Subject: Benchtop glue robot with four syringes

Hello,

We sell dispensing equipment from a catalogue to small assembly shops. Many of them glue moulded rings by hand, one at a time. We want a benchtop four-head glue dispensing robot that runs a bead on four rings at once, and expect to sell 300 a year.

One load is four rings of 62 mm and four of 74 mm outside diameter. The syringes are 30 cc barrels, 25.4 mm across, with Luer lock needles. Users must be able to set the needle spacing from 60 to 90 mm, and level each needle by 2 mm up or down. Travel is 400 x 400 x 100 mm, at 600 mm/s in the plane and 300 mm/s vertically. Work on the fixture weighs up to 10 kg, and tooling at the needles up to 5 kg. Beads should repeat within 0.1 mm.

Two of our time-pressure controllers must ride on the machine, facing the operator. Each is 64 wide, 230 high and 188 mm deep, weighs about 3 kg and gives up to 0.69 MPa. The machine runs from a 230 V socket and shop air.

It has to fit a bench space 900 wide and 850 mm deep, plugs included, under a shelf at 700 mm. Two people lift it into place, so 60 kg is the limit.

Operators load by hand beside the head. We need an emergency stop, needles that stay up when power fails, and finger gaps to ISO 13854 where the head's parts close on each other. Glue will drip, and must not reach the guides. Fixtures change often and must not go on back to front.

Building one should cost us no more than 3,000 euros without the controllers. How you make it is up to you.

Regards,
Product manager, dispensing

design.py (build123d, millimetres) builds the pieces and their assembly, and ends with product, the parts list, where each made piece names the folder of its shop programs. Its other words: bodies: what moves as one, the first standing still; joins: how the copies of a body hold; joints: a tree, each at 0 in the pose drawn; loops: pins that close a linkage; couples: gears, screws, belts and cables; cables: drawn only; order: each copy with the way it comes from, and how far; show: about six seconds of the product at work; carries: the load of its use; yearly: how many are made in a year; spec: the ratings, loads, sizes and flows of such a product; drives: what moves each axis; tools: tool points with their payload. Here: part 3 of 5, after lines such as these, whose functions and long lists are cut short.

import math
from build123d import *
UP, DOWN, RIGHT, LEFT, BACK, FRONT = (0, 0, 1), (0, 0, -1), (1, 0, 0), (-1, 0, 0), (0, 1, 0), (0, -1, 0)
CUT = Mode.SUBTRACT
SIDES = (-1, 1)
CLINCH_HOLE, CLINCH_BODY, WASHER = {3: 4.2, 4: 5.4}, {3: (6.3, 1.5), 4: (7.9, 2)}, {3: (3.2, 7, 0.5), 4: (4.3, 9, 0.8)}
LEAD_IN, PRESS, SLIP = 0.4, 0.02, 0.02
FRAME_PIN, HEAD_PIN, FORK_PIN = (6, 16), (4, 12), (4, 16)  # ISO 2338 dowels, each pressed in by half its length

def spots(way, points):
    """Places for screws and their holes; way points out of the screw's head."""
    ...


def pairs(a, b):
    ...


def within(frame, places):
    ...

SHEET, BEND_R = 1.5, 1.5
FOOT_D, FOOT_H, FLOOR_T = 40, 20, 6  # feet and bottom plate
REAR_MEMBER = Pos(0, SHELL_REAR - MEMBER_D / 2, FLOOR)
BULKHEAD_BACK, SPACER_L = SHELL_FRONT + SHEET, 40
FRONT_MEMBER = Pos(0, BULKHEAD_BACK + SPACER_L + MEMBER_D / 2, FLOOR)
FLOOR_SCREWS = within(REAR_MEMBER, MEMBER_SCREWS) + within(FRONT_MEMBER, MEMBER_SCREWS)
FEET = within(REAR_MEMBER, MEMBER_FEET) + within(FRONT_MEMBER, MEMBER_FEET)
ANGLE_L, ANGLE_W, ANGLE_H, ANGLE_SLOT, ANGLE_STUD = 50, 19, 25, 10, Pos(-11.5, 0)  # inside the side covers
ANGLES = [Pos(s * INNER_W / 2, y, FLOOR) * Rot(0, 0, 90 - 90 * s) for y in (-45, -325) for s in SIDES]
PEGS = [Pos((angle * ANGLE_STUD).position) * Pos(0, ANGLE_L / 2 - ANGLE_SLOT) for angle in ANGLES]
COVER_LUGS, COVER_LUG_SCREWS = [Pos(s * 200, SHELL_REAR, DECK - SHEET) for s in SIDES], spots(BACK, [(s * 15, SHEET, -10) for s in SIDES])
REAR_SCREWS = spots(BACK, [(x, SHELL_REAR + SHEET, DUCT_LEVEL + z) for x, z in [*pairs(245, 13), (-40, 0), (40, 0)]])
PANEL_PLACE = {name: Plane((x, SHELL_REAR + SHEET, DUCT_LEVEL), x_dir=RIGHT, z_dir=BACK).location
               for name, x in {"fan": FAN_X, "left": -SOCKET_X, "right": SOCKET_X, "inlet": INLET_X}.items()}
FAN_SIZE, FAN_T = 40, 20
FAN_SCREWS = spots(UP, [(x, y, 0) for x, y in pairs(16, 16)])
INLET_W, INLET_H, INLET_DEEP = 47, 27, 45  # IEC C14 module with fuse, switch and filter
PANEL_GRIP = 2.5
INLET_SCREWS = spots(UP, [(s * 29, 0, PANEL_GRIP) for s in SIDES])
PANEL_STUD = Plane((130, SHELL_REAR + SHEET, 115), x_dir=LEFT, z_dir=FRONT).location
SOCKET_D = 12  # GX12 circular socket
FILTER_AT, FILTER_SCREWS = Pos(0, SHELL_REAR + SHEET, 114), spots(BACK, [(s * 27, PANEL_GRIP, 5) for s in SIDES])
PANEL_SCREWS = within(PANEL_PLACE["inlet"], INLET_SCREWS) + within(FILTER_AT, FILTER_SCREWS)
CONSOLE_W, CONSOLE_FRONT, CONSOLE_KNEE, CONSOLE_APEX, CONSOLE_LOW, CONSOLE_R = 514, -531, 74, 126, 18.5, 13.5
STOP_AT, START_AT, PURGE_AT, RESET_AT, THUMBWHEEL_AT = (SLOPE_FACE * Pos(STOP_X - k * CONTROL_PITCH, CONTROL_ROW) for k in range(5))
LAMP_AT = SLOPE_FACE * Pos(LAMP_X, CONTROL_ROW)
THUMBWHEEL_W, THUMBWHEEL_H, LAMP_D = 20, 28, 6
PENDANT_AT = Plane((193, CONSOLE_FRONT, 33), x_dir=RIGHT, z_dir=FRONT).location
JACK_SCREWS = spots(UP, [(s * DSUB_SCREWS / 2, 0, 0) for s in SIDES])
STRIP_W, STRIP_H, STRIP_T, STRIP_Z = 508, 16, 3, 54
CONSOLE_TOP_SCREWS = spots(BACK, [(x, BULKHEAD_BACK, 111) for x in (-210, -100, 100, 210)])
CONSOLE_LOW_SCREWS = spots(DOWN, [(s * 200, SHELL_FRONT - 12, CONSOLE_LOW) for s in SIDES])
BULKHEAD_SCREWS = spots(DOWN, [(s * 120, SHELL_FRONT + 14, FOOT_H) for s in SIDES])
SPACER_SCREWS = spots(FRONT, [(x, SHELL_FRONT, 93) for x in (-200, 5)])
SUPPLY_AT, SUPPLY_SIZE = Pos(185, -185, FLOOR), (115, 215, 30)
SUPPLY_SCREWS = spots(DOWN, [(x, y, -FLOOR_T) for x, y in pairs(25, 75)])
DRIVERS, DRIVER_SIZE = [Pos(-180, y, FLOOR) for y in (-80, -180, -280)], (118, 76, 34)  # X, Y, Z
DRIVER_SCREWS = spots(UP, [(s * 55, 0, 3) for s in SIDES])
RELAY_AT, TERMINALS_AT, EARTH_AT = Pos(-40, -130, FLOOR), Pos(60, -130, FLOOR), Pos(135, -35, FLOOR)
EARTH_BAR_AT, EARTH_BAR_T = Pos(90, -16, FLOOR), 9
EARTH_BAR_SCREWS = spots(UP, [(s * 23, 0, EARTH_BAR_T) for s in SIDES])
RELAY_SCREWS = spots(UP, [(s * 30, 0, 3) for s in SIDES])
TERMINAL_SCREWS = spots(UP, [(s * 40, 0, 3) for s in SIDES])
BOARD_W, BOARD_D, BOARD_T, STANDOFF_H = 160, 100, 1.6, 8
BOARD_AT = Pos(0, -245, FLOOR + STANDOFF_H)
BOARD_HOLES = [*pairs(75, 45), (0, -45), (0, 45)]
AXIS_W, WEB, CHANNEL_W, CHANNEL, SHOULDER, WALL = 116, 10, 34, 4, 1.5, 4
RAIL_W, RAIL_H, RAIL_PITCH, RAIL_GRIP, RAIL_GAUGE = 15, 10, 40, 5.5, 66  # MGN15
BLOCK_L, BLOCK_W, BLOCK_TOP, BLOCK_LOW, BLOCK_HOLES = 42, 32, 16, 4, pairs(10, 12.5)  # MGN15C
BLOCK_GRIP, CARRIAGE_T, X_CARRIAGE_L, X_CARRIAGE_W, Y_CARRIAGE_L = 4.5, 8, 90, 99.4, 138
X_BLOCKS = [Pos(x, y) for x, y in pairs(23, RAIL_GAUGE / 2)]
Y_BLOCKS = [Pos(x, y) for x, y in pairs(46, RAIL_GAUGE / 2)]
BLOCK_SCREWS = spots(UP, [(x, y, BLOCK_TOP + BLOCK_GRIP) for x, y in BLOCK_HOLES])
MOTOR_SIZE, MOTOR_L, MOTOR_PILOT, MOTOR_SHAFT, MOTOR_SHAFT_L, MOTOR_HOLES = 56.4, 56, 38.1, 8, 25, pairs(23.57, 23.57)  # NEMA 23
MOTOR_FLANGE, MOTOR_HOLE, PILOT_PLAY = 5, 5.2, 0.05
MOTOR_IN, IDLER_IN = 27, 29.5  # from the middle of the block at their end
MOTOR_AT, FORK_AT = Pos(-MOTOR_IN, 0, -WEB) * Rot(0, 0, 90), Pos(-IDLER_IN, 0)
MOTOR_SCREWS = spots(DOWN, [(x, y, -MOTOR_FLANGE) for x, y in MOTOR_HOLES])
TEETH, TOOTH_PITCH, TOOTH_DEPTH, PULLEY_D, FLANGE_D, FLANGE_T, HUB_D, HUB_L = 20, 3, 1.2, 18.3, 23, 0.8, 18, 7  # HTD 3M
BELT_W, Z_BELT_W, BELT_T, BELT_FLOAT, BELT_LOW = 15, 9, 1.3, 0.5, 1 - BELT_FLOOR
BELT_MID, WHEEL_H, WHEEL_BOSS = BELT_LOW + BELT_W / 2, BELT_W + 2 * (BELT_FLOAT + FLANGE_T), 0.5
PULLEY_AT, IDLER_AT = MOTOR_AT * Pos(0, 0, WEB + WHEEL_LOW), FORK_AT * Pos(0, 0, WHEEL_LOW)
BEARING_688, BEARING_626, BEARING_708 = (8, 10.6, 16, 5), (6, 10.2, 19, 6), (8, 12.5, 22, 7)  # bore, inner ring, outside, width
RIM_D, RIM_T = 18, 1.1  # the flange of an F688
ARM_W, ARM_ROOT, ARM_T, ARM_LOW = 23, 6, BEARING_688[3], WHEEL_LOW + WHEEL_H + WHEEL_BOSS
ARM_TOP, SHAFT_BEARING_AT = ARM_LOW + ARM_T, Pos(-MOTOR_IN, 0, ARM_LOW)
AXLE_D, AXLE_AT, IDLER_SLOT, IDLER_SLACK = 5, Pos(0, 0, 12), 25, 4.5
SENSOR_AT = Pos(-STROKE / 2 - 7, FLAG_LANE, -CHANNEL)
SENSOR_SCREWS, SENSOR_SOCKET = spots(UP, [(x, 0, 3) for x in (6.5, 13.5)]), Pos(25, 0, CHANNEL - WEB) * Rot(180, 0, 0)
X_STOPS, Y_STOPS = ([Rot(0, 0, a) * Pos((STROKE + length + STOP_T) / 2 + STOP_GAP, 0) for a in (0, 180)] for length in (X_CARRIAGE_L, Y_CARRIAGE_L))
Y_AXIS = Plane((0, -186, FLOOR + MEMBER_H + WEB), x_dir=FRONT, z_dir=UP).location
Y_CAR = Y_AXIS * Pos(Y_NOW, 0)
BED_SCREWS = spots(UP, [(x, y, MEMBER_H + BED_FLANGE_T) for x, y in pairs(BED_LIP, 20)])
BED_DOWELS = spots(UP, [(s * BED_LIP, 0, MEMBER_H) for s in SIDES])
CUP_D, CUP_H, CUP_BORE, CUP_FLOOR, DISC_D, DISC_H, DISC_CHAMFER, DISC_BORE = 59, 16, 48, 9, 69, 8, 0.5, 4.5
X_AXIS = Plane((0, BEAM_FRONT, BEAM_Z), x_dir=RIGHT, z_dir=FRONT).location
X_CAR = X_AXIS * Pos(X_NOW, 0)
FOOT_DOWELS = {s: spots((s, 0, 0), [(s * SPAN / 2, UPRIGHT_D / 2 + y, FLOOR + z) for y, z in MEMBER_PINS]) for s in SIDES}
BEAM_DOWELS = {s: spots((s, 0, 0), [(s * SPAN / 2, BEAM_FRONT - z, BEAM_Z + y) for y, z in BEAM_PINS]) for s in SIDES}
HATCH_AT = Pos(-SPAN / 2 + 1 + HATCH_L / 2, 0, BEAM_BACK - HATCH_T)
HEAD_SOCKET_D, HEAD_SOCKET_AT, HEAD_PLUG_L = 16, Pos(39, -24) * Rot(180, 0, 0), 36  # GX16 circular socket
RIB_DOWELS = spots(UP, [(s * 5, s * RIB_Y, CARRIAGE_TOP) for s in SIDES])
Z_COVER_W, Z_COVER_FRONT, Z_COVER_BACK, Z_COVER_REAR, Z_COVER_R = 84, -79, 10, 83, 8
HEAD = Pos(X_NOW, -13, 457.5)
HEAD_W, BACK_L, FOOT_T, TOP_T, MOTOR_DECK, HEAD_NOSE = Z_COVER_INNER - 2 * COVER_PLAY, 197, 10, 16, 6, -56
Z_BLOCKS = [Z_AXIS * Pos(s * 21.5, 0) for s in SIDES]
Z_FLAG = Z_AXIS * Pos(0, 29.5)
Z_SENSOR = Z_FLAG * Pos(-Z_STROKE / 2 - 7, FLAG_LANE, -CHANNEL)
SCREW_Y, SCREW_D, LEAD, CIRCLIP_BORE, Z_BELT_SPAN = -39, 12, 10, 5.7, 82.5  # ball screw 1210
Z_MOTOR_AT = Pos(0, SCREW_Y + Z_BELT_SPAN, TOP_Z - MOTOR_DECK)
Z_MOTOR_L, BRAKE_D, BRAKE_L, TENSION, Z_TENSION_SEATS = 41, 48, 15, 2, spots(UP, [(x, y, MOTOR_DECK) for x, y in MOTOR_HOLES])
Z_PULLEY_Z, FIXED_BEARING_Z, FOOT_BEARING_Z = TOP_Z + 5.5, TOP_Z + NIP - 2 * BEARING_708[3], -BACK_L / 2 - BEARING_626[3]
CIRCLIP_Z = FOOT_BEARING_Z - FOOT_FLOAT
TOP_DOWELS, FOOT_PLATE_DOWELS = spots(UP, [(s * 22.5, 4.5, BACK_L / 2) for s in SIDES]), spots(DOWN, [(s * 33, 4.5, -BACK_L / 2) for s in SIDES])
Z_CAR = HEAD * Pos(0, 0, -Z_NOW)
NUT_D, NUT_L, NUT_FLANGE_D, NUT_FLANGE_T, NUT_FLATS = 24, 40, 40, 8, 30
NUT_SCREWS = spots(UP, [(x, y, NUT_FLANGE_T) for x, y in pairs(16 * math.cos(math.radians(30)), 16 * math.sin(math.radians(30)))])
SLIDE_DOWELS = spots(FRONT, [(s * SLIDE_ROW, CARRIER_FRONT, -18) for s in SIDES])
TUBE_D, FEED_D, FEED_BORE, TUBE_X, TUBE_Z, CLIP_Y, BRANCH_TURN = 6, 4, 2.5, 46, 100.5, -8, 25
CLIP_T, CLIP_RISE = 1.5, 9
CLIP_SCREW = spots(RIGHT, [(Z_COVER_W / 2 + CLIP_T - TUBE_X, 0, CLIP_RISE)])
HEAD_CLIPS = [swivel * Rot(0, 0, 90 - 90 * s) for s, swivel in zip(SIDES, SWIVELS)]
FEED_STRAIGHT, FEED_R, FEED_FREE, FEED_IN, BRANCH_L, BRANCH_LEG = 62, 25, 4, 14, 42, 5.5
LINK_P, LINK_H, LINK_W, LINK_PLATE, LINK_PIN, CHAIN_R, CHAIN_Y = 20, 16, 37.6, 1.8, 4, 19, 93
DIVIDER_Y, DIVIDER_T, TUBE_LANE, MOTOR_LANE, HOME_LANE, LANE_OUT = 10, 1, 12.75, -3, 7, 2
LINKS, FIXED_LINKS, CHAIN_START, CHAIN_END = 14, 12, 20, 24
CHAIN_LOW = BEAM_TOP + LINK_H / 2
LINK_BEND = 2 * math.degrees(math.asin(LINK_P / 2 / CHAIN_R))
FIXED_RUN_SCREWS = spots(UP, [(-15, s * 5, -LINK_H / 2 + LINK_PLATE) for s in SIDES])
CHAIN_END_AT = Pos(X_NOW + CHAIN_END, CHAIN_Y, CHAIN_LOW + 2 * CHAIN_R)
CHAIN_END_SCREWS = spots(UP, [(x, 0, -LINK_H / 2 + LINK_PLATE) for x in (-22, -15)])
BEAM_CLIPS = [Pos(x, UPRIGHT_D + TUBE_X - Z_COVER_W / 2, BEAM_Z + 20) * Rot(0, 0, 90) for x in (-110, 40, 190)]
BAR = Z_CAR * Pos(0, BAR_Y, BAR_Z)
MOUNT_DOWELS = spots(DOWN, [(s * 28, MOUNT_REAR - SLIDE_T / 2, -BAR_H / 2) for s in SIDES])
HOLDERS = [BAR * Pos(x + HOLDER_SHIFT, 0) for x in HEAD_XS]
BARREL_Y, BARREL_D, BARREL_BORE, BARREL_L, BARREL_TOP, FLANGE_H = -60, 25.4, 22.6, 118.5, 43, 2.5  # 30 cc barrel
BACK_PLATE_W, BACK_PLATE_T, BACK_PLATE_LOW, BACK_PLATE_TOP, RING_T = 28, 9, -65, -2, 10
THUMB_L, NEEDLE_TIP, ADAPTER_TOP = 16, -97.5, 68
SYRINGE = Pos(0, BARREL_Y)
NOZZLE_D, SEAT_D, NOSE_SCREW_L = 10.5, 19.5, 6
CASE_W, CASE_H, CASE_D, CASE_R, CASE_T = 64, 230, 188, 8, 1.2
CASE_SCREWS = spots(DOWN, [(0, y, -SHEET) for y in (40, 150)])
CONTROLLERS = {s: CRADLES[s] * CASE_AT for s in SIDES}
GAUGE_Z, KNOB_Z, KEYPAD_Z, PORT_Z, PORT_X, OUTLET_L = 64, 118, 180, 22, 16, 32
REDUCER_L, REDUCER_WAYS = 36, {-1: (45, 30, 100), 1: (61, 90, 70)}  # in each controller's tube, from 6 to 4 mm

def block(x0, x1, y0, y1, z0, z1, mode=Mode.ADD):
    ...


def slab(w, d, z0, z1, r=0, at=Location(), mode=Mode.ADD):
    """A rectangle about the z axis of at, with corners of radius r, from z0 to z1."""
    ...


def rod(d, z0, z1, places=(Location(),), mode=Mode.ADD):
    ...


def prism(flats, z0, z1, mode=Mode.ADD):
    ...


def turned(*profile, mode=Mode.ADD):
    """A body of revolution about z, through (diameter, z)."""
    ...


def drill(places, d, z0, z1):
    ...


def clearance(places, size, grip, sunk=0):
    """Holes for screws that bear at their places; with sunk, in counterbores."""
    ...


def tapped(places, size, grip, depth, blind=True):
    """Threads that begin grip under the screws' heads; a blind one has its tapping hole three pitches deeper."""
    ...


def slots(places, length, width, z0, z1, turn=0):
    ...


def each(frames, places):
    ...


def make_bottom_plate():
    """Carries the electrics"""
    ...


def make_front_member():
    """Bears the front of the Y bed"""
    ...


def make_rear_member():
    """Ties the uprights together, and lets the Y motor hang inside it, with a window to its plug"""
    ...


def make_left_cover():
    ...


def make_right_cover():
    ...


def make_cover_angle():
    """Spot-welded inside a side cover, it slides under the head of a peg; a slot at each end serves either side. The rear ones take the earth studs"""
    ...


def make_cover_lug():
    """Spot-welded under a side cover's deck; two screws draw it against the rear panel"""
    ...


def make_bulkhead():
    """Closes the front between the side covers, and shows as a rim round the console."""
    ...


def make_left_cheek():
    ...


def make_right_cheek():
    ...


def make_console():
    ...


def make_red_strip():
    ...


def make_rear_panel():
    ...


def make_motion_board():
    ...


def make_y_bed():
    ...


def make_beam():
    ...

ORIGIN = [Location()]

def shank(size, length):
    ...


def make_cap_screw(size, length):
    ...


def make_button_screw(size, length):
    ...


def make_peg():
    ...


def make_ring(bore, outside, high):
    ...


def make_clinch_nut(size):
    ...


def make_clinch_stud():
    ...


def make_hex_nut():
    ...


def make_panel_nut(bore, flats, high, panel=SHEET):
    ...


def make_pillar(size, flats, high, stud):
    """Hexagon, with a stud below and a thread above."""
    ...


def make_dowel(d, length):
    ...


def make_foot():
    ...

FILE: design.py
def make_guide_block():
    half, side = BLOCK_L / 2, RAIL_W / 2 + 0.04
    with BuildPart() as guide:
        block(-half + 7.5, half - 7.5, -BLOCK_W / 2, BLOCK_W / 2, BLOCK_LOW, BLOCK_TOP)
        block(-half, half, 0.4 - BLOCK_W / 2, BLOCK_W / 2 - 0.4, BLOCK_LOW, BLOCK_TOP - 0.5)
        block(-half, half, -side, side, 8.16, RAIL_H + 0.04, CUT)
        block(-half, half, 1 - side, side - 1, 0, RAIL_H, CUT)
        block(-half, half, -side, side, 0, 5.84, CUT)
        tapped(BLOCK_SCREWS, 3, BLOCK_GRIP, 5, False)
    return guide.part


ROTOR_D, ROTOR_END = 30, 10
MOTOR_PLUG, SENSOR_PLUG, PLUG_GRIP = (16, 5), (2.6, 4.6), 6  # their blades, and how far they stand out


def blade(size, more=0, mode=Mode.ADD):
    """A plug's keyed blade, or its room in the socket."""
    slab(size[0] + more, size[1] + more, -4.5, 0, mode=mode)
    slab(1 + more, 1 + more, -4.5, 0, at=Pos(0, size[1] / 2), mode=mode)


def make_plug(size):
    with BuildPart() as plug:
        blade(size, 0.04)
        slab(size[0] + 2, size[1] + 2, 0, PLUG_GRIP)
    return plug.part


def plug_socket(size, depth):
    with BuildPart(mode=Mode.PRIVATE) as socket:
        slab(size[0] + 2, size[1] + 2, -depth, 0)
        blade(size, mode=CUT)
    return socket.part


def motor_socket(length):
    return Plane((0, MOTOR_SIZE / 2 + 5, 8 - length), x_dir=RIGHT, z_dir=BACK).location


def make_motor(length, brake=0):
    with BuildPart() as motor:
        slab(MOTOR_SIZE, MOTOR_SIZE, -length, 0, 4.6)
        for x, y in pairs(26.9, 26.9):
            slab(16, 16, -length, -MOTOR_FLANGE, 4.5, Pos(x, y), CUT)
        rod(MOTOR_PILOT, 0, 1.6)
        if brake:
            rod(BRAKE_D, -length - brake, -length)
        add(motor_socket(length) * plug_socket(MOTOR_PLUG, 6))
        drill(ORIGIN, ROTOR_D + 0.2, ROTOR_END - length - 0.1, 0.1 - ROTOR_END)
        drill(ORIGIN, MOTOR_SHAFT + 0.06, 3 - length - brake, 1.6)
        drill(MOTOR_SCREWS, MOTOR_HOLE, -MOTOR_FLANGE, 0)
    return motor.part


def make_rotor(length, brake=0):
    with BuildPart() as rotor:
        rod(MOTOR_SHAFT, 4 - length - brake, MOTOR_SHAFT_L)
        rod(ROTOR_D, ROTOR_END - length, -ROTOR_END)
        block(MOTOR_SHAFT / 2 - 0.5, MOTOR_SHAFT, -4, 4, 4, MOTOR_SHAFT_L, CUT)
    return rotor.part


def set_screws(bore, z=HUB_L / 2, length=5):
    """One on the shaft's flat, and one square to it."""
    return spots(RIGHT, [(bore / 2 - 0.5 + length, 0, z)]) + spots(BACK, [(0, bore / 2 + length, z)])


PULLEY_SCREWS = set_screws(MOTOR_SHAFT, WHEEL_H / 2, 3)  # sunk under the teeth


def toothed_rim(low, belt, upper_flange=True):
    top = low + FLANGE_T + belt + 2 * BELT_FLOAT
    with BuildSketch(Plane.XY.offset(low)) as teeth:
        Circle(PULLEY_D / 2)
        with PolarLocations(PULLEY_D / 2 - 0.3, TEETH):
            Circle(0.95, mode=CUT)
    extrude(teeth.sketch, top - low)
    rod(FLANGE_D, low, low + FLANGE_T)
    if upper_flange:
        rod(FLANGE_D, top, top + FLANGE_T)


def make_pulley():
    """Set on a 0.6 shim over the motor's pilot; its boss reaches the inner ring of the shaft's bearing."""
    with BuildPart() as pulley:
        toothed_rim(0, BELT_W)
        rod(BEARING_688[1] - 0.2, WHEEL_H, WHEEL_H + WHEEL_BOSS)
        drill(ORIGIN, MOTOR_SHAFT, 0, WHEEL_H + WHEEL_BOSS)
        drill(PULLEY_SCREWS, 4, -4, 4)
    return pulley.part


def make_z_pulley(bore, upper_flange):
    with BuildPart() as pulley:
        toothed_rim(HUB_L, Z_BELT_W, upper_flange)
        rod(HUB_D, 0, HUB_L)
        drill(ORIGIN, bore, 0, HUB_L + WHEEL_H)
        drill(set_screws(bore), 4, -6, 2)
    return pulley.part


def race(d, z0, z1, play=0, mode=Mode.ADD):
    rod(d + play, z0, z1, mode=mode)
    rod(d + 2 + play, z0 + 1.5 - play / 2, z1 - 1.5 + play / 2, mode=mode)


def make_idler():
    with BuildPart() as idler:
        toothed_rim(0, BELT_W)
        race(AXLE_D + 3, -WHEEL_BOSS, WHEEL_H + WHEEL_BOSS, 0.1, CUT)
    return idler.part


def make_idler_hub():
    with BuildPart() as hub:
        race(AXLE_D + 3, -WHEEL_BOSS, WHEEL_H + WHEEL_BOSS - SLIP)
        drill(ORIGIN, AXLE_D + SLIP, -WHEEL_BOSS, WHEEL_H + WHEEL_BOSS)
    return hub.part


def make_shaft_inner_ring():
    with BuildPart() as ring:
        race(BEARING_688[1], 0, ARM_T)
        drill(ORIGIN, BEARING_688[0], 0, ARM_T)
    return ring.part


def make_shaft_outer_ring():
    with BuildPart() as ring:
        rod(BEARING_688[2], 0, ARM_T)
        rod(RIM_D, ARM_T - RIM_T, ARM_T)
        race(BEARING_688[1], 0, ARM_T, 0.1, CUT)
    return ring.part


def make_belt(span, width):
    with BuildPart() as belt:
        with BuildSketch():
            with Locations((span / 2, 0)):
                SlotCenterToCenter(span, PULLEY_D + 2 * BELT_T)
                SlotCenterToCenter(span, PULLEY_D, mode=CUT)
        extrude(amount=width)
    return belt.part


def make_ball_screw():
    low = CIRCLIP_Z - 2.5
    top = Z_PULLEY_Z + 18
    with BuildPart() as screw:
        turned((0, low), (5.2, low), (6, low + LEAD_IN), (6, 1 - BACK_L / 2), (SCREW_D, 1 - BACK_L / 2), (SCREW_D, FIXED_BEARING_Z), (8, FIXED_BEARING_Z), (8, Z_PULLEY_Z),
               (6, Z_PULLEY_Z), (6, top - LEAD_IN), (5.2, top), (0, top))
        block(2.5, 4, -4, 4, Z_PULLEY_Z + 0.5, top, CUT)
        turned((CIRCLIP_BORE, CIRCLIP_Z - 0.8), (7, CIRCLIP_Z - 0.8), (7, CIRCLIP_Z), (CIRCLIP_BORE, CIRCLIP_Z), mode=CUT)
    return screw.part


def make_circlip():
    with BuildPart() as clip:
        rod(8.2, -0.7, 0)
        block(2, 5.6, -2.4, 2.4, -0.7, 0)
        drill(ORIGIN, CIRCLIP_BORE, -0.7, 0)
        drill([Pos(4.4, s * 1.4) for s in SIDES], 1.2, -0.7, 0)
        block(0, 6, -0.3, 0.3, -0.7, 0, CUT)
    return clip.part


def make_ball_nut():
    with BuildPart() as nut:
        rod(NUT_FLANGE_D, 0, NUT_FLANGE_T)
        slab(NUT_FLANGE_D, NUT_FLATS, 0, NUT_FLANGE_T, mode=Mode.INTERSECT)
        rod(NUT_D, NUT_FLANGE_T - NUT_L, 0)
        drill(ORIGIN, SCREW_D + 0.1, -NUT_L, NUT_L)
        clearance(NUT_SCREWS, 4, NUT_FLANGE_T)
    return nut.part


def make_lock_nut():
    with BuildPart() as nut:
        rod(11.5, 0, 1)
        prism(12, 1, 5)
        drill(ORIGIN, 8, 0, 5)
    return nut.part


def make_sensor():
    """Its socket reaches through the wall that it stands on."""
    with BuildPart() as sensor:
        block(-3, SENSOR_SOCKET.position.X + 3, -5, 5, 0, 3)
        add(SENSOR_SOCKET * plug_socket(SENSOR_PLUG, WEB - CHANNEL))
        block(-3, 3, -5, 5, 0, 12)
        block(-3, 3, -1.8, 1.8, 5, 12, CUT)
        drill(SENSOR_SCREWS, 3.2, -3, 0)
    return sensor.part


# Cable chain

LINK_STOP = LINK_H / 2 * math.tan(math.radians(LINK_BEND / 2 + 1))
LINK_OUTER, LINK_INNER = LINK_W / 2 - LINK_PLATE, LINK_W / 2 - 2 * LINK_PLATE - 0.2
ACROSS = Rot(90, 0, 0)


def link_cheeks(y0, y1, eye):
    """A pair of side plates with a round eye, cut back round the neighbour's; their shoulders end the bend both ways."""
    half = LINK_H / 2
    for s in SIDES:
        with BuildSketch(Plane.XZ.offset(s * y0)) as cheek:
            Polygon((0.1, 0), (0.1, -half), (LINK_P - 0.1, -half), (LINK_P - 0.1, 0), (LINK_P - LINK_STOP, half), (LINK_STOP, half), align=None)
            with Locations((eye, 0)):
                Circle(half - 0.05)
            with Locations((LINK_P - eye, 0)):
                Circle(half + 0.2, mode=CUT)
        extrude(cheek.sketch, s * (y1 - y0), dir=FRONT)


def make_link():
    half = LINK_H / 2
    with BuildPart() as link:
        link_cheeks(LINK_OUTER, LINK_W / 2, 0)
        link_cheeks(LINK_INNER, LINK_INNER + LINK_PLATE, LINK_P)
        for s in SIDES:
            block(half + 0.3, LINK_P - half - 0.3, s * LINK_INNER, s * LINK_W / 2, -half, half)
            rod(LINK_PIN, s * LINK_INNER, s * LINK_W / 2, [Pos(LINK_P, 0) * ACROSS])
            block(6.5, LINK_P - 6.5, -LINK_INNER, LINK_INNER, s * (half - LINK_PLATE), s * half)
            slab(4, DIVIDER_T, -half, half, at=Pos(LINK_P / 2, s * DIVIDER_Y))
        drill([ACROSS], LINK_PIN + 0.2, -LINK_W, LINK_W)
    return link.part


def make_fixed_run():
    half = LINK_H / 2
    with BuildPart() as run:
        with Locations(*[(k * LINK_P, 0) for k in range(FIXED_LINKS)]):
            add(make_link())
        for s in SIDES:
            block(-LINK_P, 0, s * LINK_INNER, s * (LINK_INNER + LINK_PLATE), -half, half)
            rod(LINK_PIN + 0.6, s * LINK_INNER, s * LINK_W / 2, [Pos(k * LINK_P, 0) * ACROSS for k in range(FIXED_LINKS)])
        block(-LINK_P, 0, -LINK_INNER, LINK_INNER, -half, LINK_PLATE - half)
        clearance(FIXED_RUN_SCREWS, 3, LINK_PLATE)
    return run.part


def make_chain_end():
    half = LINK_H / 2
    with BuildPart() as end:
        for s in SIDES:
            with BuildSketch(Plane.XZ.offset(s * LINK_OUTER)):
                Polygon((-0.1, 0), (-0.1, half), (-26, half), (-26, -half), (-LINK_STOP, -half), align=None)
                Circle(half - 0.05)
                Circle(LINK_PIN / 2 + 0.1, mode=CUT)
            extrude(amount=s * LINK_PLATE, dir=FRONT)
        block(-26, -11, -LINK_OUTER, LINK_OUTER, -half, LINK_PLATE - half)
        clearance(CHAIN_END_SCREWS, 3, LINK_PLATE)
    return end.part


def chain_pins(loop_x):
    """The pins of the moving links, from the fixed run's last, when the loop's centre is at loop_x."""
    pins = [(CHAIN_START, 0)]
    for _ in range(LINKS):
        x, z = pins[-1]
        reach = math.hypot(x - loop_x, z - CHAIN_R)
        angle = math.atan2(z - CHAIN_R, x - loop_x) + math.acos(max(-1, min(1, (reach ** 2 + CHAIN_R ** 2 - LINK_P ** 2) / (2 * reach * CHAIN_R))))
        if z == 0 and x + LINK_P <= loop_x:
            pins.append((x + LINK_P, 0))
        elif z < 2 * CHAIN_R and math.cos(angle) > 0:
            pins.append((loop_x + CHAIN_R * math.cos(angle), CHAIN_R + CHAIN_R * math.sin(angle)))
        else:
            pins.append((x - math.sqrt(LINK_P ** 2 - (2 * CHAIN_R - z) ** 2), 2 * CHAIN_R))
    return pins


def chain_lay(shift):
    """Each link's first pin and its slope, with the head moved by shift."""
    low, high = CHAIN_START, CHAIN_START + (LINKS - 3) * LINK_P
    for _ in range(30):
        middle = (low + high) / 2
        low, high = (low, middle) if chain_pins(middle)[-1][0] > CHAIN_END_AT.position.X + shift else (middle, high)
    pins = chain_pins(low)
    return [(a, math.degrees(math.atan2(abs(b[1] - a[1]), b[0] - a[0]))) for a, b in zip(pins, pins[1:])]


def chain_bends(shift):
    slopes = [0] + [slope for _, slope in chain_lay(shift)]
    return [b - a for a, b in zip(slopes, slopes[1:])]


CHAIN = [Pos(x, CHAIN_Y, CHAIN_LOW + z) * Rot(0, -slope, 0) for (x, z), slope in chain_lay(0)]


# Bought electrics

SUPPLY_TERMINALS = {name: (28.5 - 9.5 * k, SUPPLY_SIZE[1] / 2 - 6, 18) for k, name in enumerate(("L", "N", "PE", "0 V", "0 V spare", "24 V", "24 V spare"))}
DRIVER_PLUGS = {"signal": (26, 43, 24), "motor": (-14, 43, 24), "supply": (-34, 43, 24)}
STRIP_TERMINALS = [(11 * k - 27.5, 0, 14) for k in range(6)]


def make_supply():
    w, d, h = SUPPLY_SIZE
    with BuildPart() as supply:
        slab(w, d, 0, h)
        block(-w / 2 + 1.5, w / 2, d / 2 - 16, d / 2, 6, h, CUT)
        block(-35, 35, d / 2 - 13, d / 2, 6, 17)
        rod(6, 17, 18, [Pos(p[:2]) for p in SUPPLY_TERMINALS.values()])
        with GridLocations(34, 12, 3, 13):
            with Locations((0, -10, h)):
                Box(28, 4, 3, mode=CUT)
        tapped(SUPPLY_SCREWS, 4, FLOOR_T, 6, False)
    return supply.part


def make_terminal_cover():
    end = SUPPLY_SIZE[1] / 2
    with BuildPart() as cover:
        block(-36.5, 36.5, end - 16, end, 6, 23)
        block(-35, 35, end - 16, end, 6, 22, CUT)
    return cover.part


def make_driver():
    w, d, h = DRIVER_SIZE
    with BuildPart() as driver:
        slab(w, d, 0, 3)
        slab(w - 18, d, 3, h)
        for k in range(5):
            block(-w, w, 5 * k - d / 2 + 2, 5 * k - d / 2 + 5, 14, h, CUT)
        for x in (-24, 26):
            block(x - 17, x + 17, d / 2, d / 2 + 10, 10, 24)
        clearance(DRIVER_SCREWS, 4, 3)
    return driver.part


RELAY_TABS = {"in": (-15, 8, 36), "out": (-15, -8, 36), "coil": (17, 5, 36), "coil return": (17, -5, 36)}


def make_relay():
    with BuildPart() as relay:
        slab(70, 16, 0, 3, 4)
        slab(50, 34, 0, 28, 1)
        for x, y, z in RELAY_TABS.values():
            block(x - 3.15, x + 3.15, y - 0.4, y + 0.4, 28, z)
        clearance(RELAY_SCREWS, 4, 3)
    return relay.part


def make_terminal_strip():
    with BuildPart() as strip:
        slab(90, 22, 0, 3)
        slab(68, 22, 3, 18)
        for x, _, z in STRIP_TERMINALS:
            block(x - 4.5, x + 4.5, -11, 11, z - 2, 18, CUT)
            rod(7, z - 2, z, [Pos(x, 0)])
        clearance(TERMINAL_SCREWS, 4, 3)
    return strip.part


def make_earth_lug():
    with BuildPart() as lug:
        rod(9, 0, 1)
        block(0, 10, -2, 2, 0, 1)
        block(9, 17, -2.2, 2.2, 0, 4.4)
        drill(ORIGIN, 4.3, 0, 1)
    return lug.part


EARTH_WAYS = [(x, 0, EARTH_BAR_T) for x in (-12, -4, 4, 12)]


def make_earth_bar():
    with BuildPart() as bar:
        slab(56, EARTH_BAR_T, 0, EARTH_BAR_T)
        drill(spots(UP, EARTH_WAYS), 3, -3, 0)
        clearance(EARTH_BAR_SCREWS, 4, EARTH_BAR_T)
    return bar.part


INLET_PINS = [(-2, -7), (-2, 7), (2, 0)]


def make_inlet():
    with BuildPart() as inlet:
        slab(68, 31, 0, 2.5, 3)
        slab(INLET_W, INLET_H, -INLET_DEEP, 0)
        slab(17, 24, -14, 2.5, 2, MAINS_PLUG_AT, CUT)
        with Locations(*[MAINS_PLUG_AT * Pos(x, y, -7.5) for x, y in INLET_PINS]):
            Box(4, 2, 13)
        slab(8, 24, 2.5, 3.5, 1, Pos(-2, 0))
        slab(12, 19, 2.5, 6, 1, Pos(-15, 0))
        clearance(INLET_SCREWS, 3, PANEL_GRIP)
    return inlet.part


MAINS_PLUG_AT, MAINS_PLUG_L = Pos(13, 0), 45


def make_mains_plug():
    with BuildPart() as plug:
        slab(17.04, 24.04, -14, 2.5, 2)
        slab(20, 28, 2.5, 28, 3)
        turned((0, 28), (14, 28), (9, MAINS_PLUG_L), (0, MAINS_PLUG_L))
        for x, y in INLET_PINS:
            block(x - 2, x + 2, y - 1, y + 1, -14, -1, CUT)
    return plug.part

def make_fan():
    with BuildPart() as fan:
        slab(FAN_SIZE, FAN_SIZE, -SHEET - FAN_T, -SHEET, 4)
        drill(ORIGIN, FAN_SIZE - 3, -SHEET - FAN_T, -SHEET)
        rod(18, 1 - SHEET - FAN_T, -SHEET - 1)
        with PolarLocations(13.5, 5):
            with Locations((0, 0, -SHEET - FAN_T / 2)):
                Box(11, 1, 14, rotation=(35, 0, 0))
        tapped(FAN_SCREWS, 3, SHEET, 10, False)
    return fan.part


def make_round_socket(d):
    with BuildPart() as socket:
        turned((0, -12), (d, -12), (d, 0), (d + 3, 0), (d + 3, 2), (d, 2), (d, 8), (d - 3, 8), (d - 3, 2), (0, 2))
    return socket.part


def make_head_plug():
    """Its ring screws onto the socket"""
    d = HEAD_SOCKET_D
    with BuildPart() as plug:
        turned((0, 3), (d - 3.2, 3), (d - 3.2, 8), (d, 8), (d, 3), (d + 2.5, 3), (d + 2.5, 12), (d - 1, 12), (d - 1, HEAD_PLUG_L - 8), (d - 5, HEAD_PLUG_L), (0, HEAD_PLUG_L))
    return plug.part


FILTER_PORTS = {"in": (0, 48, -5), -1: (-30, 24, -5), 1: (30, 24, -5)}


def make_air_filter():
    with BuildPart() as unit:
        block(-33, 33, 0, PANEL_GRIP, -8, 10)
        block(-19, 19, 2, 42, -20, 8)
        rod(32, -75, -20, [Pos(0, 24)])
        rod(8, -86, -75, [Pos(0, 24)])
        rod(12, -30, 30, spots(RIGHT, [(0, 24, -5)]))
        rod(12, 0, 24, spots(BACK, [(0, 24, -5)]))
        clearance(FILTER_SCREWS, 3, PANEL_GRIP)
    return unit.part


# Console controls

BUTTON_L, STOP_L = 32, 45


def make_button_body():
    with BuildPart() as body:
        turned((0, -BUTTON_L), (18, -BUTTON_L), (18, -16), (22, -16), (22, 0), (29, 0), (29, 1.5), (26, 3), (21, 3), (21, 1), (0, 1))
    return body.part


def make_button_cap():
    with BuildPart() as cap:
        turned((0, 1), (20.6, 1), (20.6, 3), (17, 3.6), (0, 3.8))
    return cap.part


def make_stop_body():
    with BuildPart() as body:
        turned((0, -STOP_L), (20, -STOP_L), (20, -16), (22, -16), (22, 1), (29, 1), (29, 6), (16, 6), (16, 9), (0, 9))
    return body.part


def make_stop_head():
    with BuildPart() as head:
        rod(31, 9, 22)
        fillet(head.edges().group_by(Axis.Z)[-1], 5)
        with PolarLocations(17.5, 10):
            Cylinder(3, 22, align=(Align.CENTER, Align.CENTER, Align.MIN), mode=CUT)
    return head.part


def barbs(reach, width):
    """Two catches behind the panel, with a ramp that leads in."""
    for s in SIDES:
        with BuildSketch(Plane.YZ) as barb:
            Polygon((s * (reach - 0.3), -SHEET), (s * (reach + 0.6), -SHEET), (s * (reach - 0.3), -SHEET - 4), align=None)
        extrude(barb.sketch, width / 2, both=True)


def make_thumbwheel():
    with BuildPart() as switch:
        slab(THUMBWHEEL_W + 5, THUMBWHEEL_H + 4, 0, 2.5)
        slab(THUMBWHEEL_W, THUMBWHEEL_H, -28, 0)
        barbs(THUMBWHEEL_H / 2, 8)
        for s in SIDES:
            slab(6, 9, 1.5, 2.5, at=Pos(s * 4.5, 0), mode=CUT)
        for x, y in pairs(4.5, 10.5):
            slab(5, 4, 2.5, 4.5, at=Pos(x, y))
    return switch.part


def make_lamp():
    with BuildPart() as lamp:
        turned((0, -18), (LAMP_D, -18), (LAMP_D, 0), (8.5, 0), (8.5, 1.2), (5, 1.2), (5, 3), (3, 4.4), (0, 4.6))
        barbs(LAMP_D / 2, 1.5)
    return lamp.part


def make_pendant_socket():
    with BuildPart() as socket:
        slab(39, 12.5, -SHEET - 3, -SHEET, 1)
        slab(27, 10, -12, -SHEET)
        slab(24.6, 7.9, -SHEET, 5, 2)
        tapped(JACK_SCREWS, 3, SHEET, 3, False)
    return socket.part


PLUG_L = 40


def make_pendant_plug():
    with BuildPart() as plug:
        with BuildSketch(Plane.XZ):
            Polygon((-20, 0.5), (20, 0.5), (20, 16), (9, PLUG_L - 6), (9, PLUG_L), (-9, PLUG_L), (-9, PLUG_L - 6), (-20, 16), align=None)
        extrude(amount=6.5, both=True)
        slab(24.56, 7.86, 0, 5, 2, mode=CUT)
        drill(JACK_SCREWS, 6, 0, 5)
    return plug.part


# Syringes and air

BARREL_END = BARREL_TOP - BARREL_L
BARREL_CONE = BACK_PLATE_LOW + (BARREL_D - SEAT_D) / 2
LUER_D, HUB_END, ADAPTER_W, ADAPTER_D, ADAPTER_T, PLUG_D, SEAL_Z = 4.2, BARREL_END - 12, 54, 28, 5, 22.2, BARREL_TOP - 6


def make_barrel():
    throat = BARREL_CONE - (BARREL_D - NOZZLE_D) / 2
    with BuildPart() as barrel:
        with BuildSketch(Plane.XY.offset(BARREL_TOP)):
            Ellipse(23, ADAPTER_D / 2)
            Circle(BARREL_BORE / 2, mode=CUT)
        extrude(amount=-FLANGE_H)
        turned((BARREL_BORE, BARREL_TOP), (BARREL_D, BARREL_TOP), (BARREL_D, BARREL_CONE), (NOZZLE_D, throat), (NOZZLE_D, BARREL_END), (8, BARREL_END), (8, throat),
               (LUER_D, throat), (LUER_D, BARREL_END - 1), (2.4, BARREL_END - 1), (2.4, throat + 1.5), (NOZZLE_D - 1, throat + 1.5), (BARREL_BORE, BARREL_CONE + 0.6))
    return barrel.part


def make_piston():
    with BuildPart() as piston:
        turned((0, 8), (8, 8), (BARREL_BORE + 0.08, 15), (BARREL_BORE + 0.08, 27), (BARREL_BORE - 2, 27), (BARREL_BORE - 2, 15.6), (7.5, 9.2), (0, 9.2))
    return piston.part


def make_needle_hub():
    with BuildPart() as hub:
        turned((LUER_D, BARREL_END + 4), (7.6, BARREL_END + 4), (7.6, BARREL_END - 1), (6, BARREL_END - 6), (2.8, HUB_END), (1.2, HUB_END), (1.2, HUB_END + 4), (LUER_D, BARREL_END - 3))
    return hub.part


def make_cannula():
    with BuildPart() as cannula:
        rod(1.2, NEEDLE_TIP, HUB_END + 4)
        drill(ORIGIN, 0.8, NEEDLE_TIP, HUB_END + 4)
    return cannula.part


def make_adapter():
    """Its two jaws turn in under the barrel's flange."""
    low, stem = BARREL_TOP - FLANGE_H, ADAPTER_TOP - 9
    with BuildPart() as adapter:
        with BuildSketch(Plane.XY.offset(low - 4)):
            Ellipse(ADAPTER_W / 2, ADAPTER_D / 2 + 1)
        extrude(amount=4 + FLANGE_H + ADAPTER_T)
        chamfer(adapter.edges().group_by(Axis.Z)[-1], 2)
        drill(ORIGIN, 47, low, BARREL_TOP)
        block(-16.5, 16.5, -ADAPTER_D, ADAPTER_D, low - 4, low, CUT)
        turned((0, SEAL_Z - 4), (PLUG_D, SEAL_Z - 4), (PLUG_D, SEAL_Z - 1.4), (19.4, SEAL_Z - 1.4), (19.4, SEAL_Z + 1.4), (PLUG_D, SEAL_Z + 1.4), (PLUG_D, BARREL_TOP + 1),
               (16, BARREL_TOP + ADAPTER_T), (10, BARREL_TOP + ADAPTER_T + 3), (10, stem), (0, stem))
        drill(ORIGIN, 4, 0, stem)
    return adapter.part


def make_adapter_collar():
    with BuildPart() as collar:
        turned((4, ADAPTER_TOP - 9), (9.5, ADAPTER_TOP - 9), (9.5, ADAPTER_TOP), (TUBE_D, ADAPTER_TOP), (TUBE_D, ADAPTER_TOP - 8), (4, ADAPTER_TOP - 8))
    return collar.part


def make_o_ring():
    with BuildPart() as ring:
        Torus(10.5, 1)
    return ring.part


def make_thumb_screw():
    with BuildPart() as screw:
        shank(4, THUMB_L)
        rod(7, 0, 3)
        with BuildSketch(Plane.XY.offset(3)):
            Circle(8.5)
            with PolarLocations(8.6, 20):
                Circle(0.6, mode=CUT)
        extrude(amount=7)
    return screw.part


def make_tube_clip():
    wall = Z_COVER_W / 2 - TUBE_X
    with BuildPart() as clip:
        rod(FEED_D + 3, -4.5, 4.5, [ACROSS])
        block(wall, wall + CLIP_T, -4.5, 4.5, 0, 13.5)
        drill([ACROSS], FEED_D, -5, 5)
        clearance(CLIP_SCREW, 3, CLIP_T)
    return clip.part


def make_feed_tube():
    """The end of the controller's tube, from the clip into the Y fitting; it has no joint at the clip"""
    with BuildPart() as tube:
        with BuildLine():
            straight = Line((0, 8), (0, -FEED_STRAIGHT))
            bend = JernArc(straight @ 1, straight % 1, FEED_R, BRANCH_TURN)
            Line(bend @ 1, bend @ 1 + bend % 1 * (FEED_FREE + FEED_IN))
        with BuildSketch(Plane.XZ.offset(-8)):
            Circle(FEED_D / 2)
            Circle(FEED_BORE / 2, mode=CUT)
        sweep()
    return tube.part


def make_y_fitting():
    legs = [Pos(s * BRANCH_LEG, 0) for s in SIDES]
    with BuildPart() as fitting:
        turned((0, 0), (11, 0), (11, 2), (13, 3), (13, 20), (0, 20))
        with BuildSketch(Plane.XY.offset(18)):
            SlotCenterToCenter(2 * BRANCH_LEG, 12)
        extrude(amount=BRANCH_L - 22)
        rod(10, BRANCH_L - 4, BRANCH_L, legs)
        drill(ORIGIN, FEED_D, 0, FEED_IN)
        drill(ORIGIN, 3, 0, 22)
        slots(ORIGIN, 2 * BRANCH_LEG, 4, 21, 25)
        drill(legs, 4, 24, BRANCH_L)
        drill(legs, TUBE_D, BRANCH_L - 12, BRANCH_L)
    return fitting.part


def make_reducer():
    with BuildPart() as reducer:
        turned((TUBE_D, 0), (10, 0), (10, 3), (12, 3), (12, REDUCER_L / 2), (10, REDUCER_L / 2 + 2), (10, REDUCER_L - 3), (8, REDUCER_L - 3), (8, REDUCER_L), (FEED_D, REDUCER_L),
               (FEED_D, REDUCER_L - FEED_IN), (3, REDUCER_L - FEED_IN), (3, FEED_IN), (TUBE_D, FEED_IN))
    return reducer.part


def make_small_workpiece():
    with BuildPart() as work:
        turned((CUP_D + 0.4, CUP_H - 10), (CUP_D + 3.4, CUP_H - 10), (CUP_D + 3.4, CUP_H + 0.5), (CUP_D + 1.4, CUP_H + 1.5), (CUP_BORE, CUP_H + 1.5), (CUP_BORE, CUP_H), (CUP_D + 0.4, CUP_H))
    return work.part


def make_large_workpiece():
    with BuildPart() as work:
        turned((DISC_D + 0.4, DISC_H - 4), (DISC_D + 5, DISC_H - 4), (DISC_D + 5, DISC_H + 6), (DISC_D + 2, DISC_H + 8), (DISC_D - 4, DISC_H + 8), (DISC_D - 4, DISC_H + 3),
               (40, DISC_H + 3), (40, DISC_H), (DISC_D + 0.4, DISC_H))
    return work.part


# The parts of a time-pressure controller; its front lies at y = 0

def on_front(x, z):
    return Plane((x, 0, z), x_dir=RIGHT, z_dir=FRONT).location


GAUGE_AT, KNOB_AT, KEYPAD_AT, VACUUM_AT, OUTLET_AT = on_front(0, GAUGE_Z), on_front(0, KNOB_Z), on_front(0, KEYPAD_Z), on_front(-PORT_X, PORT_Z), on_front(PORT_X, PORT_Z)
CASE_INLET, CASE_MAINS, CASE_TRIGGER = (0, CASE_D + 14, 60), (0, CASE_D, 190), (0, CASE_D, 110)
CASE_WALL = CASE_W / 2 - CASE_T


def case_outline(inset):
    with BuildSketch(Plane.XZ) as outline:
        with Locations((inset / 2, CASE_H / 2)):
            Rectangle(CASE_W - inset, CASE_H - 2 * inset)
        fillet(outline.vertices().group_by(Axis.X)[0], CASE_R - inset)
    return outline.sketch


def make_controller_cover():
    with BuildPart() as cover:
        extrude(Pos(0, -1) * case_outline(0), CASE_D + 1, dir=BACK)
        extrude(Pos(0, -1) * case_outline(CASE_T), CASE_D + 1, dir=BACK, mode=CUT)
        rod(9, -SHEET - 6, -SHEET, CASE_SCREWS)
        tapped(CASE_SCREWS, 4, SHEET, 6, False)
    return cover.part


def make_controller_chassis():
    with BuildPart() as chassis:
        extrude(case_outline(CASE_T), CASE_D, dir=BACK)
        block(-CASE_W, CASE_WALL, CASE_T, CASE_D - CASE_T, 0, CASE_H, CUT)
        drill([GAUGE_AT], 38, -CASE_T, 0)
        drill([KNOB_AT], 28, -CASE_T, 0)
        drill([VACUUM_AT, OUTLET_AT], 10, -CASE_T, 0)
        rod(12, -24, 0, spots(BACK, [CASE_INLET]))
        drill(spots(BACK, [CASE_INLET]), TUBE_D, -24, 0)
    return chassis.part


def make_controller_foot():
    with BuildPart() as foot:
        turned((0, 0), (13, 0), (11, 5), (0, 5))
    return foot.part


def make_tile(w, h, z0, z1, r):
    with BuildPart() as tile:
        slab(w, h, z0, z1, r)
    return tile.part


def make_regulator():
    with BuildPart() as regulator:
        slab(36, 36, -55, -CASE_T - 8, 4)
        turned((0, -CASE_T - 8), (28, -CASE_T - 8), (28, 0), (37, 0), (37, 7), (24, 7), (24, 14), (0, 14))
        with BuildSketch(Plane.XY.offset(14)):
            Circle(13)
            with PolarLocations(13.8, 12):
                Circle(1.6, mode=CUT)
        extrude(amount=24)
        drill(ORIGIN, 19, 37.3, 38)
    return regulator.part


def make_gauge():
    with BuildPart() as gauge:
        turned((0, -36), (10, -36), (10, -24), (38, -24), (38, 0), (45, 0), (45, 2.5), (42, 4), (39, 4), (39, 1), (0, 1))
    return gauge.part


def make_gauge_dial():
    with BuildPart() as dial:
        rod(39, 1, 1.8)
        with PolarLocations(16, 21, -45, 270, endpoint=True):
            with Locations((0, 0, 1.8)):
                Box(3.5, 0.6, 0.6, mode=CUT)
    return dial.part


def make_gauge_pointer():
    with BuildPart() as pointer:
        with BuildSketch(Plane.XY.offset(1.8)):
            Polygon((-5, -1.2), (16, -0.3), (16, 0.3), (-5, 1.2), align=None)
            Circle(2.2)
        extrude(amount=0.8)
    return pointer.part


def make_vacuum_valve():
    """A needle valve on its ejector."""
    with BuildPart() as valve:
        turned((0, -45), (16, -45), (16, -CASE_T), (10, -CASE_T), (10, 0), (14, 0), (14, 4), (7, 4), (7, 12), (13, 12), (13, 21), (11, 22), (0, 22))
    return valve.part


def make_outlet():
    with BuildPart() as outlet:
        turned((4, -14), (10, -14), (10, 4), (12, 4), (12, 9), (15, 9), (15, 18), (4, 18))
        prism(14, 0, 4)
        drill(ORIGIN, 4, 0, 4)
    return outlet.part


def make_outlet_plug():
    with BuildPart() as plug:
        turned((4, 18), (11, 18), (11, OUTLET_L), (TUBE_D, OUTLET_L), (TUBE_D, 20), (4, 20))
    return plug.part


def make_transformer():
    with BuildPart() as transformer:
        block(CASE_WALL - 38, CASE_WALL, 130, 152, 160, 208)
        block(CASE_WALL - 31, CASE_WALL - 7, 120, 162, 168, 200)
    return transformer.part


def make_timer_board():
    with BuildPart() as board:
        block(CASE_WALL - 7.6, CASE_WALL - 6, 15, 105, 142, 220)
        rod(5, -6, 0, spots(RIGHT, [(CASE_WALL, 60 + y, 181 + z) for y, z in pairs(40, 34)]))
        block(CASE_WALL - 22, CASE_WALL - 7.6, 70, 90, 150, 165)
        rod(13, 0, 20, spots(LEFT, [(CASE_WALL - 7.6, 85, 195)]))
    return board.part


def make_solenoid_valve():
    with BuildPart() as valve:
        block(CASE_WALL - 24, CASE_WALL, 95, 125, 25, 50)
        block(CASE_WALL - 22, CASE_WALL - 2, 98, 122, 50, 82)
    return valve.part


BELT_AXES, CARS = [Y_AXIS, X_AXIS], [Y_CAR, X_CAR]
Z_MOTOR, Z_SCREW = HEAD * Z_MOTOR_AT, HEAD * Pos(0, SCREW_Y)
STOPS = within(Y_AXIS, Y_STOPS) + within(X_AXIS, X_STOPS)
STOP_BLOCKS, BEARING_BLOCKS = STOPS[::2], STOPS[1::2]
MOTORS, PULLEYS, SHAFT_BEARINGS = (each(BEARING_BLOCKS, [place]) for place in (MOTOR_AT, PULLEY_AT, SHAFT_BEARING_AT))
FORKS, IDLERS = (each(STOP_BLOCKS, [place]) for place in (FORK_AT, IDLER_AT))
BELTS = each(BEARING_BLOCKS, [Pos(-MOTOR_IN, 0, BELT_LOW) * Rot(0, 0, 180)])
MOTOR_PLUGS = [*each(MOTORS, [motor_socket(MOTOR_L)]), Z_MOTOR * motor_socket(Z_MOTOR_L)]
TENSIONERS, HEAD_SOCKET = within(Z_MOTOR, Z_TENSION_SEATS), X_AXIS * HATCH_AT * HEAD_SOCKET_AT
Z_PULLEYS = [Z_MOTOR * Pos(0, 0, Z_PULLEY_Z - Z_MOTOR_AT.position.Z), Z_SCREW * Pos(0, 0, Z_PULLEY_Z)]
FIXED_BEARINGS = [Z_SCREW * Pos(0, 0, FIXED_BEARING_Z + k * BEARING_708[3]) for k in range(2)]
BLOCKS = within(Y_CAR, Y_BLOCKS) + within(X_CAR, X_BLOCKS) + within(Z_CAR, Z_BLOCKS)
SENSORS, FLAGS = [*each(BELT_AXES, [SENSOR_AT]), HEAD * Z_SENSOR], [*CARS, Z_CAR * Z_FLAG]
SENSOR_PLUGS = each(SENSORS, [SENSOR_SOCKET])
FRAME_DOWELS = [*within(REAR_MEMBER, BED_DOWELS), *FOOT_DOWELS[-1], *FOOT_DOWELS[1], *BEAM_DOWELS[-1], *BEAM_DOWELS[1]]
HEAD_DOWELS = within(X_CAR, RIB_DOWELS) + within(HEAD, TOP_DOWELS + FOOT_PLATE_DOWELS) + within(Z_CAR, SLIDE_DOWELS) + within(BAR, MOUNT_DOWELS)
SYRINGES = each(HOLDERS, [SYRINGE])
CLIPS = within(HEAD, HEAD_CLIPS) + BEAM_CLIPS
BUTTONS = [RESET_AT, PURGE_AT, START_AT]
CASES = list(CONTROLLERS.values())
SOCKETS = [PANEL_PLACE["left"], PANEL_PLACE["right"]]
OVER = Rot(180, 0, 0)
STUDS = [*each(ANGLES[:2], [ANGLE_STUD]), PANEL_STUD]
LUGS = [EARTH_AT, *[Pos(stud.position) * Pos(0, 0, SHEET) * Rot(0, 0, -90) for stud in STUDS[:2]], PANEL_STUD * Pos(0, 0, SHEET)]

if __name__ == "__main__":
    def at(places, piece):
        return [place * piece for place in places]

    def behind(places, grip):
        return each(places, [Pos(0, 0, -grip) * OVER])

    def over_washer(places, size):
        return each(places, [Pos(0, 0, WASHER[size][2])])

    def dowels(places, pin):
        return at(each(places, [Pos(0, 0, -pin[1] / 2)]), make_dowel(*pin))

    cap_m3x6, cap_m3x8, cap_m3x10, cap_m3x12 = (make_cap_screw(3, length) for length in (6, 8, 10, 12))
    cap_m4x8, cap_m4x10, cap_m4x12, cap_m4x16 = (make_cap_screw(4, length) for length in (8, 10, 12, 16))
    cap_m5x12, button_m3x6, button_m3x8, button_m4x6 = make_cap_screw(5, 12), make_button_screw(3, 6), make_button_screw(3, 8), make_button_screw(4, 6)
    cap_m4x20, cap_m5x14, button_m4x8, hex_nut, button_cap = make_cap_screw(4, 20), make_cap_screw(5, 14), make_button_screw(4, 8), make_hex_nut(), make_button_cap()
    assembly = Compound(children=[
        Location() * make_bottom_plate(),  # Bottom plate-1
        REAR_MEMBER * make_rear_member(),  # Rear member-1
        FRONT_MEMBER * make_front_member(),  # Front member-1
        *at(FLOOR_SCREWS, cap_m5x12),  # Floor screw
        *at(FEET, make_foot()),  # Foot
        Location() * make_left_cover(),  # Left cover-1
        Location() * make_right_cover(),  # Right cover-1
        *at(ANGLES, make_cover_angle()),  # Cover angle
        *at(PEGS, make_peg()),  # Cover peg
        *at(COVER_LUGS, make_cover_lug()),  # Cover lug
        *at(each(COVER_LUGS, COVER_LUG_SCREWS), button_m4x8),  # Side cover screw
        Location() * make_bulkhead(),  # Bulkhead-1
        Location() * make_console(),  # Console-1
        Location() * make_left_cheek(),  # Left cheek-1
        Location() * make_right_cheek(),  # Right cheek-1
        Pos(0, CONSOLE_FRONT, STRIP_Z) * ACROSS * make_red_strip(),  # Red strip-1
        *at(behind(CONSOLE_TOP_SCREWS + CONSOLE_LOW_SCREWS, 2 * SHEET) + behind(BULKHEAD_SCREWS, FLOOR_T + SHEET) + behind(each(COVER_LUGS, COVER_LUG_SCREWS), 2 * SHEET), make_clinch_nut(4)),  # Clinch nut
        *at(behind(PANEL_SCREWS, PANEL_GRIP + SHEET), make_clinch_nut(3)),  # Small clinch nut
        *at(CONSOLE_TOP_SCREWS + CONSOLE_LOW_SCREWS, button_m4x6),  # Console screw
        *at(BULKHEAD_SCREWS, cap_m4x10),  # Bulkhead screw
        *at(each(SPACER_SCREWS, [Pos(0, 0, -SHEET - SPACER_L)]), make_pillar(4, 7, SPACER_L, 6)),  # Spacer
        *at(SPACER_SCREWS, button_m4x8),  # Spacer screw
        *at(BUTTONS, make_button_body()),  # Button
        RESET_AT * button_cap,  # Reset cap-1
        PURGE_AT * button_cap,  # Purge cap-1
        START_AT * button_cap,  # Start cap-1
        STOP_AT * make_stop_body(),  # Emergency stop-1
        STOP_AT * make_stop_head(),  # Stop head-1
        STOP_AT * make_ring(22.2, 44, 1),  # Stop collar-1
        *at([*BUTTONS, STOP_AT], make_panel_nut(22, 26, 4)),  # Button nut
        THUMBWHEEL_AT * make_thumbwheel(),  # Program switch-1
        LAMP_AT * make_lamp(),  # Power lamp-1
        PENDANT_AT * make_pendant_socket(),  # Pendant socket-1
        *at(within(PENDANT_AT, JACK_SCREWS), make_pillar(3, 4.8, 4.5, 5)),  # Jack screw
        PENDANT_AT * make_pendant_plug(),  # Pendant plug-1
        Location() * make_rear_panel(),  # Rear panel-1
        *at(REAR_SCREWS, button_m4x6),  # Rear screw
        PANEL_PLACE["inlet"] * make_inlet(),  # Mains inlet-1
        *at(PANEL_SCREWS, button_m3x6),  # Panel screw
        PANEL_PLACE["inlet"] * MAINS_PLUG_AT * make_mains_plug(),  # Mains plug-1
        PANEL_PLACE["fan"] * make_fan(),  # Fan-1
        *at(within(PANEL_PLACE["fan"], FAN_SCREWS), button_m3x8),  # Fan screw
        *at(SOCKETS, make_round_socket(SOCKET_D)),  # Trigger socket
        *at(SOCKETS, make_panel_nut(SOCKET_D, 15, 3)),  # Socket nut
        FILTER_AT * make_air_filter(),  # Air filter-1
        SUPPLY_AT * make_supply(),  # Power supply-1
        SUPPLY_AT * make_terminal_cover(),  # Terminal cover-1
        *at(within(SUPPLY_AT, SUPPLY_SCREWS), cap_m4x10),  # Supply screw
        *at(DRIVERS, make_driver()),  # Stepper driver
        RELAY_AT * make_relay(),  # Stop relay-1
        TERMINALS_AT * make_terminal_strip(),  # Terminal strip-1
        *at(each(DRIVERS, DRIVER_SCREWS) + within(RELAY_AT, RELAY_SCREWS) + within(TERMINALS_AT, TERMINAL_SCREWS), cap_m4x8),  # Tray screw
        *at(STUDS, make_clinch_stud()),  # Earth stud
        *at(LUGS, make_earth_lug()),  # Earth lug
        *at(each(LUGS, [Pos(0, 0, 1)]), make_ring(4.3, 8, 0.5)),  # Earth washer
        EARTH_AT * Pos(0, 0, 1.5) * make_cap_screw(4, 6),  # Earth screw-1
        *at(each(LUGS[1:], [Pos(0, 0, 1.5)]), hex_nut),  # Earth nut
        EARTH_BAR_AT * make_earth_bar(),  # Earth bar-1
        *at(within(EARTH_BAR_AT, EARTH_BAR_SCREWS), make_cap_screw(4, 14)),  # Earth bar screw
        BOARD_AT * make_motion_board(),  # Motion board-1
        *at([BOARD_AT * Pos(x, y, -STANDOFF_H) for x, y in BOARD_HOLES], make_pillar(3, 5.5, STANDOFF_H, 6)),  # Standoff
        *at([BOARD_AT * Pos(x, y, BOARD_T) for x, y in BOARD_HOLES], cap_m3x6),  # Board screw

        Y_AXIS * make_y_bed(),  # Y bed-1
        *at(each([REAR_MEMBER, FRONT_MEMBER], BED_SCREWS), cap_m5x14),  # Bed screw
        *dowels(FRAME_DOWELS, FRAME_PIN),  # Frame dowel
        X_AXIS * make_beam(),  # Beam-1
